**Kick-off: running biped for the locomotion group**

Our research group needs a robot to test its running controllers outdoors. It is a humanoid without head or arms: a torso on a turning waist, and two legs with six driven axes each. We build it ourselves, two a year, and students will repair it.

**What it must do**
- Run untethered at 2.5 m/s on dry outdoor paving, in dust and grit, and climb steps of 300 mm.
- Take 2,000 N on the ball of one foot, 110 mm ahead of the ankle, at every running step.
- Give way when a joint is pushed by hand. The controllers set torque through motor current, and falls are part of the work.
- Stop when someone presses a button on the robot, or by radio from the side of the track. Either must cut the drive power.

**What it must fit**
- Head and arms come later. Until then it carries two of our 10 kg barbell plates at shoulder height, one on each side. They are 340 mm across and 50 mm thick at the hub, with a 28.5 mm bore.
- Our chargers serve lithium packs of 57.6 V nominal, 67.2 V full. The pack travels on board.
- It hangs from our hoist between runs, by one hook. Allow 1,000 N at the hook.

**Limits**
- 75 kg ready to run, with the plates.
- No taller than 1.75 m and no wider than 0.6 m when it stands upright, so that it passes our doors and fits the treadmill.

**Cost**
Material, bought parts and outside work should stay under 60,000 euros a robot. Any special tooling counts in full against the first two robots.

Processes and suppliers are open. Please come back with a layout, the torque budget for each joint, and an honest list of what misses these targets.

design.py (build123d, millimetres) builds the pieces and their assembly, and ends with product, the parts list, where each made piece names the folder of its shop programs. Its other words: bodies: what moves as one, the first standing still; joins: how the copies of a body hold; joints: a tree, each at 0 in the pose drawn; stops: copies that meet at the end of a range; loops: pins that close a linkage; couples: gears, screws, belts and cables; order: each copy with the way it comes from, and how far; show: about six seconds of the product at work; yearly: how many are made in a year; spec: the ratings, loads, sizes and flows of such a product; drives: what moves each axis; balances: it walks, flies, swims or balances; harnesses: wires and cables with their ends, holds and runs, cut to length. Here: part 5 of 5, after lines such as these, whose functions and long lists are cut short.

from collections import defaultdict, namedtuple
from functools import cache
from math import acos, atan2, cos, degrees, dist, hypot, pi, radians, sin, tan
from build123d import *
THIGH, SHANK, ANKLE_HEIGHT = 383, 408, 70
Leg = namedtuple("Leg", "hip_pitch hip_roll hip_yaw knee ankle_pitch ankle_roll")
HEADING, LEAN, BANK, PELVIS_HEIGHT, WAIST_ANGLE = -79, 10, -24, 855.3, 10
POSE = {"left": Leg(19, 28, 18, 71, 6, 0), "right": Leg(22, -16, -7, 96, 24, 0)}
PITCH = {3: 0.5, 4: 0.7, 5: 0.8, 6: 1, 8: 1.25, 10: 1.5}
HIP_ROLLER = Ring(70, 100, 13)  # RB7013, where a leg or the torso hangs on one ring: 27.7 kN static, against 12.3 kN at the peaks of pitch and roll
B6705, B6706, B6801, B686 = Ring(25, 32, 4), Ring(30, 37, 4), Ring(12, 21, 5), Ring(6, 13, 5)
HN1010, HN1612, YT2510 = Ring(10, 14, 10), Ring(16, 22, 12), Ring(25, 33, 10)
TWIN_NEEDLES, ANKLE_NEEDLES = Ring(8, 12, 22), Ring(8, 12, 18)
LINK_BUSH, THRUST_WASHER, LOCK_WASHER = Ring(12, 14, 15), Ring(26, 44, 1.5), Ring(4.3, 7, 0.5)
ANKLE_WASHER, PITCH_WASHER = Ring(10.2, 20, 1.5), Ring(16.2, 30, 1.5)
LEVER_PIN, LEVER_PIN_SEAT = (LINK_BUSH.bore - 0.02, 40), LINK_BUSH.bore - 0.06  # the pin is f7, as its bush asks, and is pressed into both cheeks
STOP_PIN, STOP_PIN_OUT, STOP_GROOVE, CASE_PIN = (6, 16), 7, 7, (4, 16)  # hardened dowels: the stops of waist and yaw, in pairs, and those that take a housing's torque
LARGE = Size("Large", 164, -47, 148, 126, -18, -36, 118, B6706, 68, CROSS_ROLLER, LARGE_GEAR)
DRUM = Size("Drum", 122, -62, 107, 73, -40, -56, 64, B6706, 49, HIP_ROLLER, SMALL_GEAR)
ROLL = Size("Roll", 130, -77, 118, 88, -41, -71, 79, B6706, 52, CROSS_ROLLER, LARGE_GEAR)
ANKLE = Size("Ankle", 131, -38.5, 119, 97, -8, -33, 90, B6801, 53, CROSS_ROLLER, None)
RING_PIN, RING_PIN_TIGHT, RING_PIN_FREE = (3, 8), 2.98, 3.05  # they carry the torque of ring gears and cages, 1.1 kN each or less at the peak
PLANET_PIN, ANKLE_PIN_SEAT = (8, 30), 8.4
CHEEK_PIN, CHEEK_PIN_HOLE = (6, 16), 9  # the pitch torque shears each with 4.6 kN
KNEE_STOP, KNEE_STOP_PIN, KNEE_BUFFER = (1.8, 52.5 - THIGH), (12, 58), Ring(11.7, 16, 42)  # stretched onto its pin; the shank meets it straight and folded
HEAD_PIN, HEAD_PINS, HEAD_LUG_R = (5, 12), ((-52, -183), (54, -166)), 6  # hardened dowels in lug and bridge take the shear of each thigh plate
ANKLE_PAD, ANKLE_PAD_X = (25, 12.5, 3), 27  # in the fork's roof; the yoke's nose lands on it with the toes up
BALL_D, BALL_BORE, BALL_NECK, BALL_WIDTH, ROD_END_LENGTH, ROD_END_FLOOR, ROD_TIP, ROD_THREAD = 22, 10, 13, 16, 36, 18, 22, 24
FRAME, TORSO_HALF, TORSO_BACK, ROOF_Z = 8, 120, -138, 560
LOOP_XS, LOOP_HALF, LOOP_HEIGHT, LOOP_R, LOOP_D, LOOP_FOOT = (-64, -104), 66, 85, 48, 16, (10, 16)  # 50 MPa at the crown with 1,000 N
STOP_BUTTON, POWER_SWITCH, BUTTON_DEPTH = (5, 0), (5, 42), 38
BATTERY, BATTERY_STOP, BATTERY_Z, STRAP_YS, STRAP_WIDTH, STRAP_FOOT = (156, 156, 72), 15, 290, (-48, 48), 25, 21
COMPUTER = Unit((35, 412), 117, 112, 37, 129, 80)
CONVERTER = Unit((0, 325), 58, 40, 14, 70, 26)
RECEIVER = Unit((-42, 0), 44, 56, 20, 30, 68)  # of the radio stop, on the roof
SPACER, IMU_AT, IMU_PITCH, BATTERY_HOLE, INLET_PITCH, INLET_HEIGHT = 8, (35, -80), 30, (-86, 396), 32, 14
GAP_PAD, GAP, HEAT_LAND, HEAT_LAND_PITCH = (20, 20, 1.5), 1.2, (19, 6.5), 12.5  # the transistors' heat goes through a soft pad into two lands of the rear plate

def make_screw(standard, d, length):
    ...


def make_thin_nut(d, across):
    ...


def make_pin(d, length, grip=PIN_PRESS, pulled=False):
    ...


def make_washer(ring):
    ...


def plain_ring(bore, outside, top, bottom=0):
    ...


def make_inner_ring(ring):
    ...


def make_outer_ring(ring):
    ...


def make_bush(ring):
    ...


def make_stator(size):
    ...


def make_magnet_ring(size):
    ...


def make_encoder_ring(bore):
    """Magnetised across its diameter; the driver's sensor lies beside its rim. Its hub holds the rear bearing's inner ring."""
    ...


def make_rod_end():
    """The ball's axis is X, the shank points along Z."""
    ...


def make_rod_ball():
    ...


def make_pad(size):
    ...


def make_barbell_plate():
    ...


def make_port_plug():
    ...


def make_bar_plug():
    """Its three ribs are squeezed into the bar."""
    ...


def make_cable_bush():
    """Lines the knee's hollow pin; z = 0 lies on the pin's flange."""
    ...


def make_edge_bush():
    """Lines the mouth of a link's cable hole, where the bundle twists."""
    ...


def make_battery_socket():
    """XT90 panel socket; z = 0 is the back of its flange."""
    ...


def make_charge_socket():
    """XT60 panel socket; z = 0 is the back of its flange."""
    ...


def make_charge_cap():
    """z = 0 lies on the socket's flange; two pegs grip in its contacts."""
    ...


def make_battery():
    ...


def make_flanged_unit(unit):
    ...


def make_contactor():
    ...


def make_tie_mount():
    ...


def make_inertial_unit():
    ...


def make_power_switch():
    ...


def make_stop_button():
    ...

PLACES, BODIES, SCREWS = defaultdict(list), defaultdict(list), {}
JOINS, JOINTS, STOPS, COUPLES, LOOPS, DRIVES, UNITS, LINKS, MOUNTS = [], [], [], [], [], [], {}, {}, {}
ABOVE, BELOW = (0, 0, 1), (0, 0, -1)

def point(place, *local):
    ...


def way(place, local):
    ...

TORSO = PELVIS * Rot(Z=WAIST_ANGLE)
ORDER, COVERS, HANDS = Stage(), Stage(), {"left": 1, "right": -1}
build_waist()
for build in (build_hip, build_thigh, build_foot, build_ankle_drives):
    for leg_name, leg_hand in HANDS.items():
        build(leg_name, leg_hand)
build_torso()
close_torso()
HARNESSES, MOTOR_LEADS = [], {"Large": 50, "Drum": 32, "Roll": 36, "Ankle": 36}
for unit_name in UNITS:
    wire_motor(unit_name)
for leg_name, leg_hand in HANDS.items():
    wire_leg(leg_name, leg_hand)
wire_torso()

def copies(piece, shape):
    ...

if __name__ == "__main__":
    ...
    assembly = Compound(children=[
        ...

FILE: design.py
        *copies("Hip roller outer ring", make_outer_ring(HIP_ROLLER)),  # Hip roller outer ring
        *copies("Ring pin", make_pin(*RING_PIN, grip=0)),  # Ring pin
        *copies("Bearing 6705 inner ring", make_inner_ring(B6705)),  # Bearing 6705 inner ring
        *copies("Bearing 6705 outer ring", make_outer_ring(B6705)),  # Bearing 6705 outer ring
        *copies("Planet pin", make_pin(*PLANET_PIN)),  # Planet pin
        *copies("Needle bush 8x22", make_bush(TWIN_NEEDLES)),  # Needle bush 8x22
        *copies("Drum stator", make_stator(DRUM)),  # Drum stator
        *copies("Drum magnet ring", make_magnet_ring(DRUM)),  # Drum magnet ring
        *copies("Roll stator", make_stator(ROLL)),  # Roll stator
        *copies("Roll magnet ring", make_magnet_ring(ROLL)),  # Roll magnet ring
        *copies("Bearing 6706 inner ring", make_inner_ring(B6706)),  # Bearing 6706 inner ring
        *copies("Bearing 6706 outer ring", make_outer_ring(B6706)),  # Bearing 6706 outer ring
        *copies("Encoder ring", make_encoder_ring(B6706.bore)),  # Encoder ring
        *copies("Dowel 5x12", make_pin(5, 12)),  # Dowel 5x12
        *copies("Port plug", make_port_plug()),  # Port plug
        *copies("Large stator", make_stator(LARGE)),  # Large stator
        *copies("Large magnet ring", make_magnet_ring(LARGE)),  # Large magnet ring
        *copies("Edge bush", make_edge_bush()),  # Edge bush
        *copies("Cheek pin", make_pin(*CHEEK_PIN)),  # Cheek pin
        *copies("Case pin", make_pin(*CASE_PIN, grip=0)),  # Case pin
        *copies("Head pin", make_pin(*HEAD_PIN, grip=0)),  # Head pin
        *copies("Stop pin", make_pin(*STOP_PIN, grip=0)),  # Stop pin
        *copies("Knee buffer", plain_ring(*KNEE_BUFFER)),  # Knee buffer
        *copies("Needle bush 25x10", make_bush(YT2510)),  # Needle bush 25x10
        *copies("Lock washer", make_washer(LOCK_WASHER)),  # Lock washer
        *copies("Tie mount", make_tie_mount()),  # Tie mount
        *copies("Link bush", make_bush(LINK_BUSH)),  # Link bush
        *copies("Lever pin", make_pin(*LEVER_PIN, grip=0)),  # Lever pin
        *copies("Thrust washer", make_washer(THRUST_WASHER)),  # Thrust washer
        *copies("Cable bush", make_cable_bush()),  # Cable bush
        *copies("Needle bush 10x10", make_bush(HN1010)),  # Needle bush 10x10
        *copies("Roll pin", make_pin(10, 22, grip=0, pulled=True)),  # Roll pin
        *copies("Pitch pin", make_pin(HN1612.bore, 40, grip=0, pulled=True)),  # Pitch pin
        *copies("Needle bush 16x12", make_bush(HN1612)),  # Needle bush 16x12
        *copies("Pitch washer", make_washer(PITCH_WASHER)),  # Pitch washer
        *copies("Bearing 686 inner ring", make_inner_ring(B686)),  # Bearing 686 inner ring
        *copies("Bearing 686 outer ring", make_outer_ring(B686)),  # Bearing 686 outer ring
        *copies("Needle bush 8x18", make_bush(ANKLE_NEEDLES)),  # Needle bush 8x18
        *copies("Ankle stator", make_stator(ANKLE)),  # Ankle stator
        *copies("Ankle magnet ring", make_magnet_ring(ANKLE)),  # Ankle magnet ring
        *copies("Bearing 6801 inner ring", make_inner_ring(B6801)),  # Bearing 6801 inner ring
        *copies("Bearing 6801 outer ring", make_outer_ring(B6801)),  # Bearing 6801 outer ring
        *copies("Ankle encoder ring", make_encoder_ring(B6801.bore)),  # Ankle encoder ring
        *copies("Thin nut M8", make_thin_nut(8, 13)),  # Thin nut M8
        *copies("Rod end", make_rod_end()),  # Rod end
        *copies("Rod ball", make_rod_ball()),  # Rod ball
        *copies("Ankle washer", make_washer(ANKLE_WASHER)),  # Ankle washer
        *copies("Ankle pad", make_pad(ANKLE_PAD)),  # Ankle pad
        *copies("Gap pad", make_pad(GAP_PAD)),  # Gap pad
        *copies("Inertial unit", make_inertial_unit()),  # Inertial unit
        *copies("Battery stop", plain_ring(3.2, 14, BATTERY_STOP)),  # Battery stop
        *copies("Battery socket", make_battery_socket()),  # Battery socket
        *copies("Battery", make_battery()),  # Battery
        *copies("Computer", make_flanged_unit(COMPUTER)),  # Computer
        *copies("Converter", make_flanged_unit(CONVERTER)),  # Converter
        *copies("Contactor", make_contactor()),  # Contactor
        *copies("Stop receiver", make_flanged_unit(RECEIVER)),  # Stop receiver
        *copies("Charge socket", make_charge_socket()),  # Charge socket
        *copies("Charge cap", make_charge_cap()),  # Charge cap
        *copies("Spacer", plain_ring(3.2, 6, SPACER)),  # Spacer
        *copies("Stop button", make_stop_button()),  # Stop button
        *copies("Ring nut", plain_ring(22, 29, 6)),  # Ring nut
        *copies("Power switch", make_power_switch()),  # Power switch
        *copies("Thin nut M10", make_thin_nut(10, 16)),  # Thin nut M10
        *copies("Barbell plate", make_barbell_plate()),  # Barbell plate
        *copies("Bar plug", make_bar_plug()),  # Bar plug
        *copies("Button screw M3x16", make_screw("ISO7380", 3, 16)),  # Button screw M3x16
        *copies("Button screw M3x8", make_screw("ISO7380", 3, 8)),  # Button screw M3x8
        *copies("Button screw M4x16", make_screw("ISO7380", 4, 16)),  # Button screw M4x16
        *copies("Button screw M4x6", make_screw("ISO7380", 4, 6)),  # Button screw M4x6
        *copies("Cap screw M3x10", make_screw("ISO4762", 3, 10)),  # Cap screw M3x10
        *copies("Cap screw M3x14", make_screw("ISO4762", 3, 14)),  # Cap screw M3x14
        *copies("Cap screw M3x20", make_screw("ISO4762", 3, 20)),  # Cap screw M3x20
        *copies("Cap screw M3x8", make_screw("ISO4762", 3, 8)),  # Cap screw M3x8
        *copies("Cap screw M4x25", make_screw("ISO4762", 4, 25)),  # Cap screw M4x25
        *copies("Cap screw M4x35", make_screw("ISO4762", 4, 35)),  # Cap screw M4x35
        *copies("Cap screw M4x50", make_screw("ISO4762", 4, 50)),  # Cap screw M4x50
        *copies("Cap screw M4x60", make_screw("ISO4762", 4, 60)),  # Cap screw M4x60
        *copies("Cap screw M5x16", make_screw("ISO4762", 5, 16)),  # Cap screw M5x16
        *copies("Cap screw M6x16", make_screw("ISO4762", 6, 16)),  # Cap screw M6x16
        *copies("Cap screw M6x20", make_screw("ISO4762", 6, 20)),  # Cap screw M6x20
        *copies("Cap screw M6x25", make_screw("ISO4762", 6, 25)),  # Cap screw M6x25
        *copies("Cap screw M6x35", make_screw("ISO4762", 6, 35)),  # Cap screw M6x35
        *copies("Cap screw M6x40", make_screw("ISO4762", 6, 40)),  # Cap screw M6x40
        *copies("Countersunk screw M3x10", make_screw("ISO10642", 3, 10)),  # Countersunk screw M3x10
        *copies("Countersunk screw M3x8", make_screw("ISO10642", 3, 8)),  # Countersunk screw M3x8
        *copies("Countersunk screw M4x10", make_screw("ISO10642", 4, 10)),  # Countersunk screw M4x10
        *copies("Countersunk screw M4x12", make_screw("ISO10642", 4, 12)),  # Countersunk screw M4x12
        *copies("Countersunk screw M4x16", make_screw("ISO10642", 4, 16)),  # Countersunk screw M4x16
        *copies("Countersunk screw M4x30", make_screw("ISO10642", 4, 30)),  # Countersunk screw M4x30
        *copies("Countersunk screw M5x12", make_screw("ISO10642", 5, 12)),  # Countersunk screw M5x12
        *copies("Countersunk screw M5x16", make_screw("ISO10642", 5, 16)),  # Countersunk screw M5x16
        *copies("Countersunk screw M5x25", make_screw("ISO10642", 5, 25)),  # Countersunk screw M5x25
        *copies("Set screw M6x6", make_screw("ISO4026", 6, 6)),  # Set screw M6x6
        *copies("Tapping screw 2.9x16", make_screw("TAPPING", 2.9, 16)),  # Tapping screw 2.9x16
        *copies("Tapping screw 2.9x9.5", make_screw("TAPPING", 2.9, 9.5)),  # Tapping screw 2.9x9.5
    ])

BRIGHT, BLACK, STEEL, NYLON = "aluminium", "black anodised", "steel", "black plastic"
MADE = [
    ("aluminium 7075-T6", BRIGHT, ["Large housing", "Pitch housing", "Drum housing", "Roll housing", "Ankle housing", "Large rear plate", "Drum rear plate", "Ankle rear plate",
                                   "Roll rear plate", "Large output flange", "Large carrier", "Large carrier plate", "Fork spacer",
                                   "Large rotor hub", "Drum rotor hub", "Roll rotor hub", "Ankle rotor hub", "Output flange", "Carrier", "Carrier plate", "Ankle carrier",
                                   "Ankle carrier plate", "Drum retainer", "Pelvis", "Hip bracket", "Hip cheek", "Hip knuckle", "Thigh head",
                                   "Thigh plate left", "Thigh plate right", "Knee crank left", "Knee crank right", "Crank support", "Knee link",
                                   "Shank left", "Shank right", "Ankle crank", "Foot yoke", "Foot plate"]),
    ("aluminium 7075-T6", BLACK, ["Pitch retainer", "Pitch retainer right"]),
    ("aluminium 6061-T6", BRIGHT, ["Torso side left", "Torso side right", "Shelf", "Handle", "Large sleeve", "Drum sleeve", "Roll sleeve"]),
    ("aluminium 6061-T6", BLACK, ["Torso floor", "Torso roof", "Bar flange", "Collar"]),
    ("aluminium 5052-H32", "#5f6b60 paint", ["Lower chest panel", "Upper chest panel"]),
    ("aluminium 5052-H32", "black paint", ["Back panel", "Battery strap"]),
    ("case-hardening steel 16MnCr5", STEEL, ["Sun", "Planet pinion", "Planet wheel", "Large sun", "Large planet pinion", "Large planet wheel", "Ankle sun", "Ankle planet"]),
    ("alloy steel 42CrMo4", STEEL, ["Output ring", "Fixed ring", "Large output ring", "Large fixed ring", "Ankle ring"]),
    ("case-hardening steel 16MnCr5", "blackened steel", ["Stub pin"]),
    ("alloy steel 42CrMo4", "nickel", ["Ankle cross", "Ball stud", "Knee stop pin", "Long rod", "Short rod"]),
    ("stainless steel 304", "stainless steel", ["Top loop"]),
    ("structural steel S355", "blackened steel", ["Ballast bar"]),
    ("PA12", NYLON, ["Pelvis bumper", "Hip cap", "Roll cap", "Outer cover left", "Outer cover right", "Inner cover left", "Inner cover right", "Shin guard",
                     "Lower ankle cap", "Foot cover", "Lower chest frame", "Upper chest frame", "Belly guard", "Corner pad", "Single clamp", "Twin clamp"]),
    ("PA12", "grey plastic", ["Upper ankle cap"]),
    ("rubber NR", "black rubber", ["Sole"]),
    ("foam", "black rubber", ["Battery pad", "Battery liner"]),
    ("FR4", "green plastic", ["Driver", "Power board", "Bridge board"]),
]


def thread(male, d, top, bottom, pitch=None):
    return [{"male": male, "d": d, "pitch": pitch or PITCH[d], "from": [0, 0, top], "to": [0, 0, bottom]}]


def bought(name, grams, finish=STEEL, material="steel", **more):
    return {"bought": name, "grams": grams, "finish": finish, "material": material, **more}


def ring_pair(piece, name, grams):
    return {f"{piece} inner ring": bought(name, 0.4 * grams), f"{piece} outer ring": bought(name, 0.6 * grams)}


def motor(size, torque, stator, rotor):
    name = f"frameless torque motor {size.stator} x {size.front - size.back}, 67 V, {torque} N m at 50 A, with a 10k thermistor in its winding"
    return {f"{size.name} stator": bought(name, stator, "copper"), f"{size.name} magnet ring": bought(name, rotor, "nickel")}


ROD_END, STOP = "high-misalignment ball rod end, bore 10, female M8", "emergency stop button 22 mm, 1 NC, 24 V 3 A"
BOUGHT = {
    **{piece: {"bought": standard, "finish": "blackened steel"} for piece, standard in SCREWS.items()},
    **motor(LARGE, 16, 660, 180), **motor(DRUM, 9, 500, 100), **motor(ROLL, 21, 855, 230), **motor(ANKLE, 22, 600, 165),
    **ring_pair("Cross roller", "sealed crossed roller bearing RA7008UU, 70x86x8", 100),
    **ring_pair("Hip roller", "sealed crossed roller bearing RB7013UU, 70x100x13", 350),
    **ring_pair("Bearing 6705", "thin ball bearing 6705-2RS, 25x32x4", 7),
    **ring_pair("Bearing 6706", "thin ball bearing 6706-2RS, 30x37x4", 8),
    **{f"Bearing {number} {ring} ring": {"bought": f"BEARING {number}"} for number in (6801, 686) for ring in ("inner", "outer")},
    "Needle bush 8x22": bought("drawn cup needle bearings HK0812 and HK0810, together 8x12x22", 6.5),
    "Needle bush 8x18": bought("drawn cup needle bearings HK0810 and HK0808, together 8x12x18", 5.7),
    "Needle bush 10x10": bought("full-complement drawn cup needle bearing HN1010, 10x14x10", 4.6),
    "Needle bush 16x12": bought("full-complement drawn cup needle bearing HN1612, 16x22x12", 14),
    "Needle bush 25x10": bought("full-complement drawn cup needle bearing YT2510, 25x33x10", 24),
    "Link bush": bought("steel-backed PTFE plain bearing bush 12x14x15", 4),
    "Thrust washer": bought("steel-backed PTFE thrust washer 26x44x1.5", 11),
    "Ankle washer": bought("steel-backed PTFE thrust washer 10x20x1.5", 2.6),
    "Pitch washer": bought("steel-backed PTFE thrust washer 16x30x1.5", 5.6),
    "Gap pad": bought("tacky insulating thermal gap pad 20x20x1.5, 6 W/mK", 2, "grey rubber", "silicone"),
    "Charge cap": bought("rubber dust cap for an XT60 socket", 1, "black rubber", "silicone"),
    "Lock washer": bought("serrated safety washer 4.3x7x0.5", 0.1, "blackened steel"),
    "Ring pin": bought("hardened ground dowel pin ISO 8734 3x8", 0.4),
    "Cheek pin": bought("hardened ground dowel pin ISO 8734 6x16", 3.5),
    "Stop pin": bought("hardened ground dowel pin ISO 8734 6x16", 3.5, "blackened steel"),
    "Case pin": bought("hardened ground dowel pin ISO 8734 4x16", 1.6),
    "Head pin": bought("hardened ground dowel pin ISO 8734 5x12", 1.8),
    "Knee buffer": bought("polyurethane buffer sleeve 11.7x16, 95 Shore A, 42 long", 4.5, "black rubber", "TPU"),
    "Ankle pad": bought("self-adhesive polyurethane bumper 25x12.5x3", 1.1, "black rubber", "TPU"),
    "Planet pin": bought("hardened ground dowel pin ISO 8734 8x30", 12),
    "Lever pin": bought("hardened ground pivot pin 12 f7 x 40", 35),
    "Pitch pin": bought("hardened ground pull-out dowel pin ISO 8735 16x40", 54),
    "Roll pin": bought("hardened ground pull-out dowel pin ISO 8735 10x22", 11),
    "Dowel 5x12": {"bought": "ISO2338 5x12"},
    **{f"Thin nut M{d}": {"bought": f"ISO4035 M{d}"} for d in (8, 10)},
    "Rod end": bought(ROD_END, 34, threads=thread(False, 8, ROD_END_LENGTH, ROD_END_FLOOR)),
    "Rod ball": bought(ROD_END, 29),
    "Encoder ring": bought("two-pole diametric encoder magnet ring 30x40x3 on a hub", 13, "dark grey plastic"),
    "Ankle encoder ring": bought("two-pole diametric encoder magnet ring 30x40x3 on a hub, bore 12", 17, "dark grey plastic"),
    "Barbell plate": bought("rubber-coated barbell plate 10 kg, bore 28.5", 10000, "#38383a rubber", "cast iron"),
    "Port plug": bought("blanking plug for a 20 mm hole", 4, NYLON, "LDPE"),
    "Bar plug": bought("ribbed end plug for a 28 x 1.5 tube", 3, NYLON, "LDPE"),
    "Cable bush": bought("flanged nylon bush 17x19x24", 2, NYLON, "PA6"),
    "Edge bush": bought("push-in cable bush for a 24 mm hole", 1.5, NYLON, "PA6"),
    "Battery socket": bought("keyed panel socket XT90E-M, 500 V 45 A", 12, "yellow plastic", "PA6"),
    "Charge socket": bought("panel socket XT60E-F, 500 V 30 A", 7, NYLON, "PA6"),
    "Stop receiver": bought("radio emergency stop receiver, 12 V 1 W, contact 24 V 3 A that opens when the link is lost", 55, NYLON, "ABS"),
    "Battery stop": bought("nylon spacer 3.2x14x15", 2.5, "white plastic", "PA6"),
    "Battery": bought("lithium-ion battery pack 16S4P 18650, 57.6 V 12 Ah, 120 A, with common-port protection board and thermistor", 3400, "blue plastic", "PVC"),
    "Computer": bought("miniature computer with Ethernet and radio, 12 V 40 W, on its flange", 600, "dark grey paint", "aluminium"),
    "Converter": bought("DC/DC converter 36-75 V to 12 V 100 W", 90, BRIGHT, "aluminium"),
    "Contactor": bought("sealed DC contactor 100 V 80 A, coil 12 V 3 W", 190, NYLON, "PA6"),
    "Inertial unit": bought("inertial measurement unit, USB, 5 V 0.5 W", 17, "red paint", "aluminium"),
    "Stop button": bought(STOP, 40, "#a01818 plastic", "PA6", threads=thread(True, 22, 0, -BUTTON_DEPTH, 1)),
    "Power switch": bought("flush latching push-button switch 22 mm, 1 NO, 72 V 3 A", 35, "stainless steel", threads=thread(True, 22, 0, -BUTTON_DEPTH, 1)),
    "Ring nut": bought("ring nut M22x1", 3, NYLON, "PA6", threads=thread(False, 22, 6, 0, 1)),
    "Tie mount": bought("self-adhesive cable tie mount 19x19", 1, NYLON, "PA6"),
    "Spacer": bought("nylon spacer 3.2x6x8", 0.2, "white plastic", "PA6"),
}


def stride(left, right, waist):
    move = {f"{leg} {axis.replace('_', ' ')}": angle - drawn for leg, pose in (("left", left), ("right", right)) for axis, angle, drawn in zip(Leg._fields, pose, POSE[leg])}
    return {"move": {**move, "waist": waist - WAIST_ANGLE}, "seconds": 0.65}


def running(leg, phase):
    pitch, knee, ankle = ((-10, 50, 20), (20, 115, 15), (70, 90, -10), (50, 45, -15))[phase % 4]
    return Leg(pitch, POSE[leg].hip_roll * (0.7 + 0.1 * (phase % 4)), 4 * (phase % 4), knee, ankle, 6 * (phase % 2) - 3)


# A running step is 2.4 times the weight of 850 N, on the ball of the foot; the hoist takes the whole robot by its loop, with a fifth more as it starts
LOADS = [{"on": "Sole-1", "newtons": 2000, "way": way(LINKS["left foot"], ABOVE), "at": point(LINKS["left foot"], 110, 0, -ANKLE_HEIGHT)},
         {"on": "Top loop-1", "newtons": 1000, "way": way(TORSO, ABOVE), "at": point(TORSO, LOOP_XS[0], 0, ROOF_Z + FRAME + LOOP_HEIGHT)}]

product = {
    "name": "Running biped robot",
    "yearly": 2,
    "pieces": {**{piece: {"folder": piece.lower().replace(" ", "_"), "material": material, "finish": finish} for material, finish, names in MADE for piece in names}, **BOUGHT},
    "bodies": dict(BODIES),
    "joins": JOINS,  # glue on a round seat is retaining compound; every thread in metal also gets medium-strength thread locker, which isn't listed
    "joints": JOINTS,
    "stops": STOPS,
    "loops": LOOPS,
    "couples": COUPLES,
    "drives": DRIVES,
    "balances": True,
    "harnesses": HARNESSES,
    "order": ORDER.steps + COVERS.steps,
    "show": [*[stride(running("left", k), running("right", k + 2), (15, 0, -15, 0)[k % 4]) for k in range(8)], stride(POSE["left"], POSE["right"], WAIST_ANGLE)],
    "spec": {"grams": 75000, "volts": 57.6, "loads": LOADS},
}
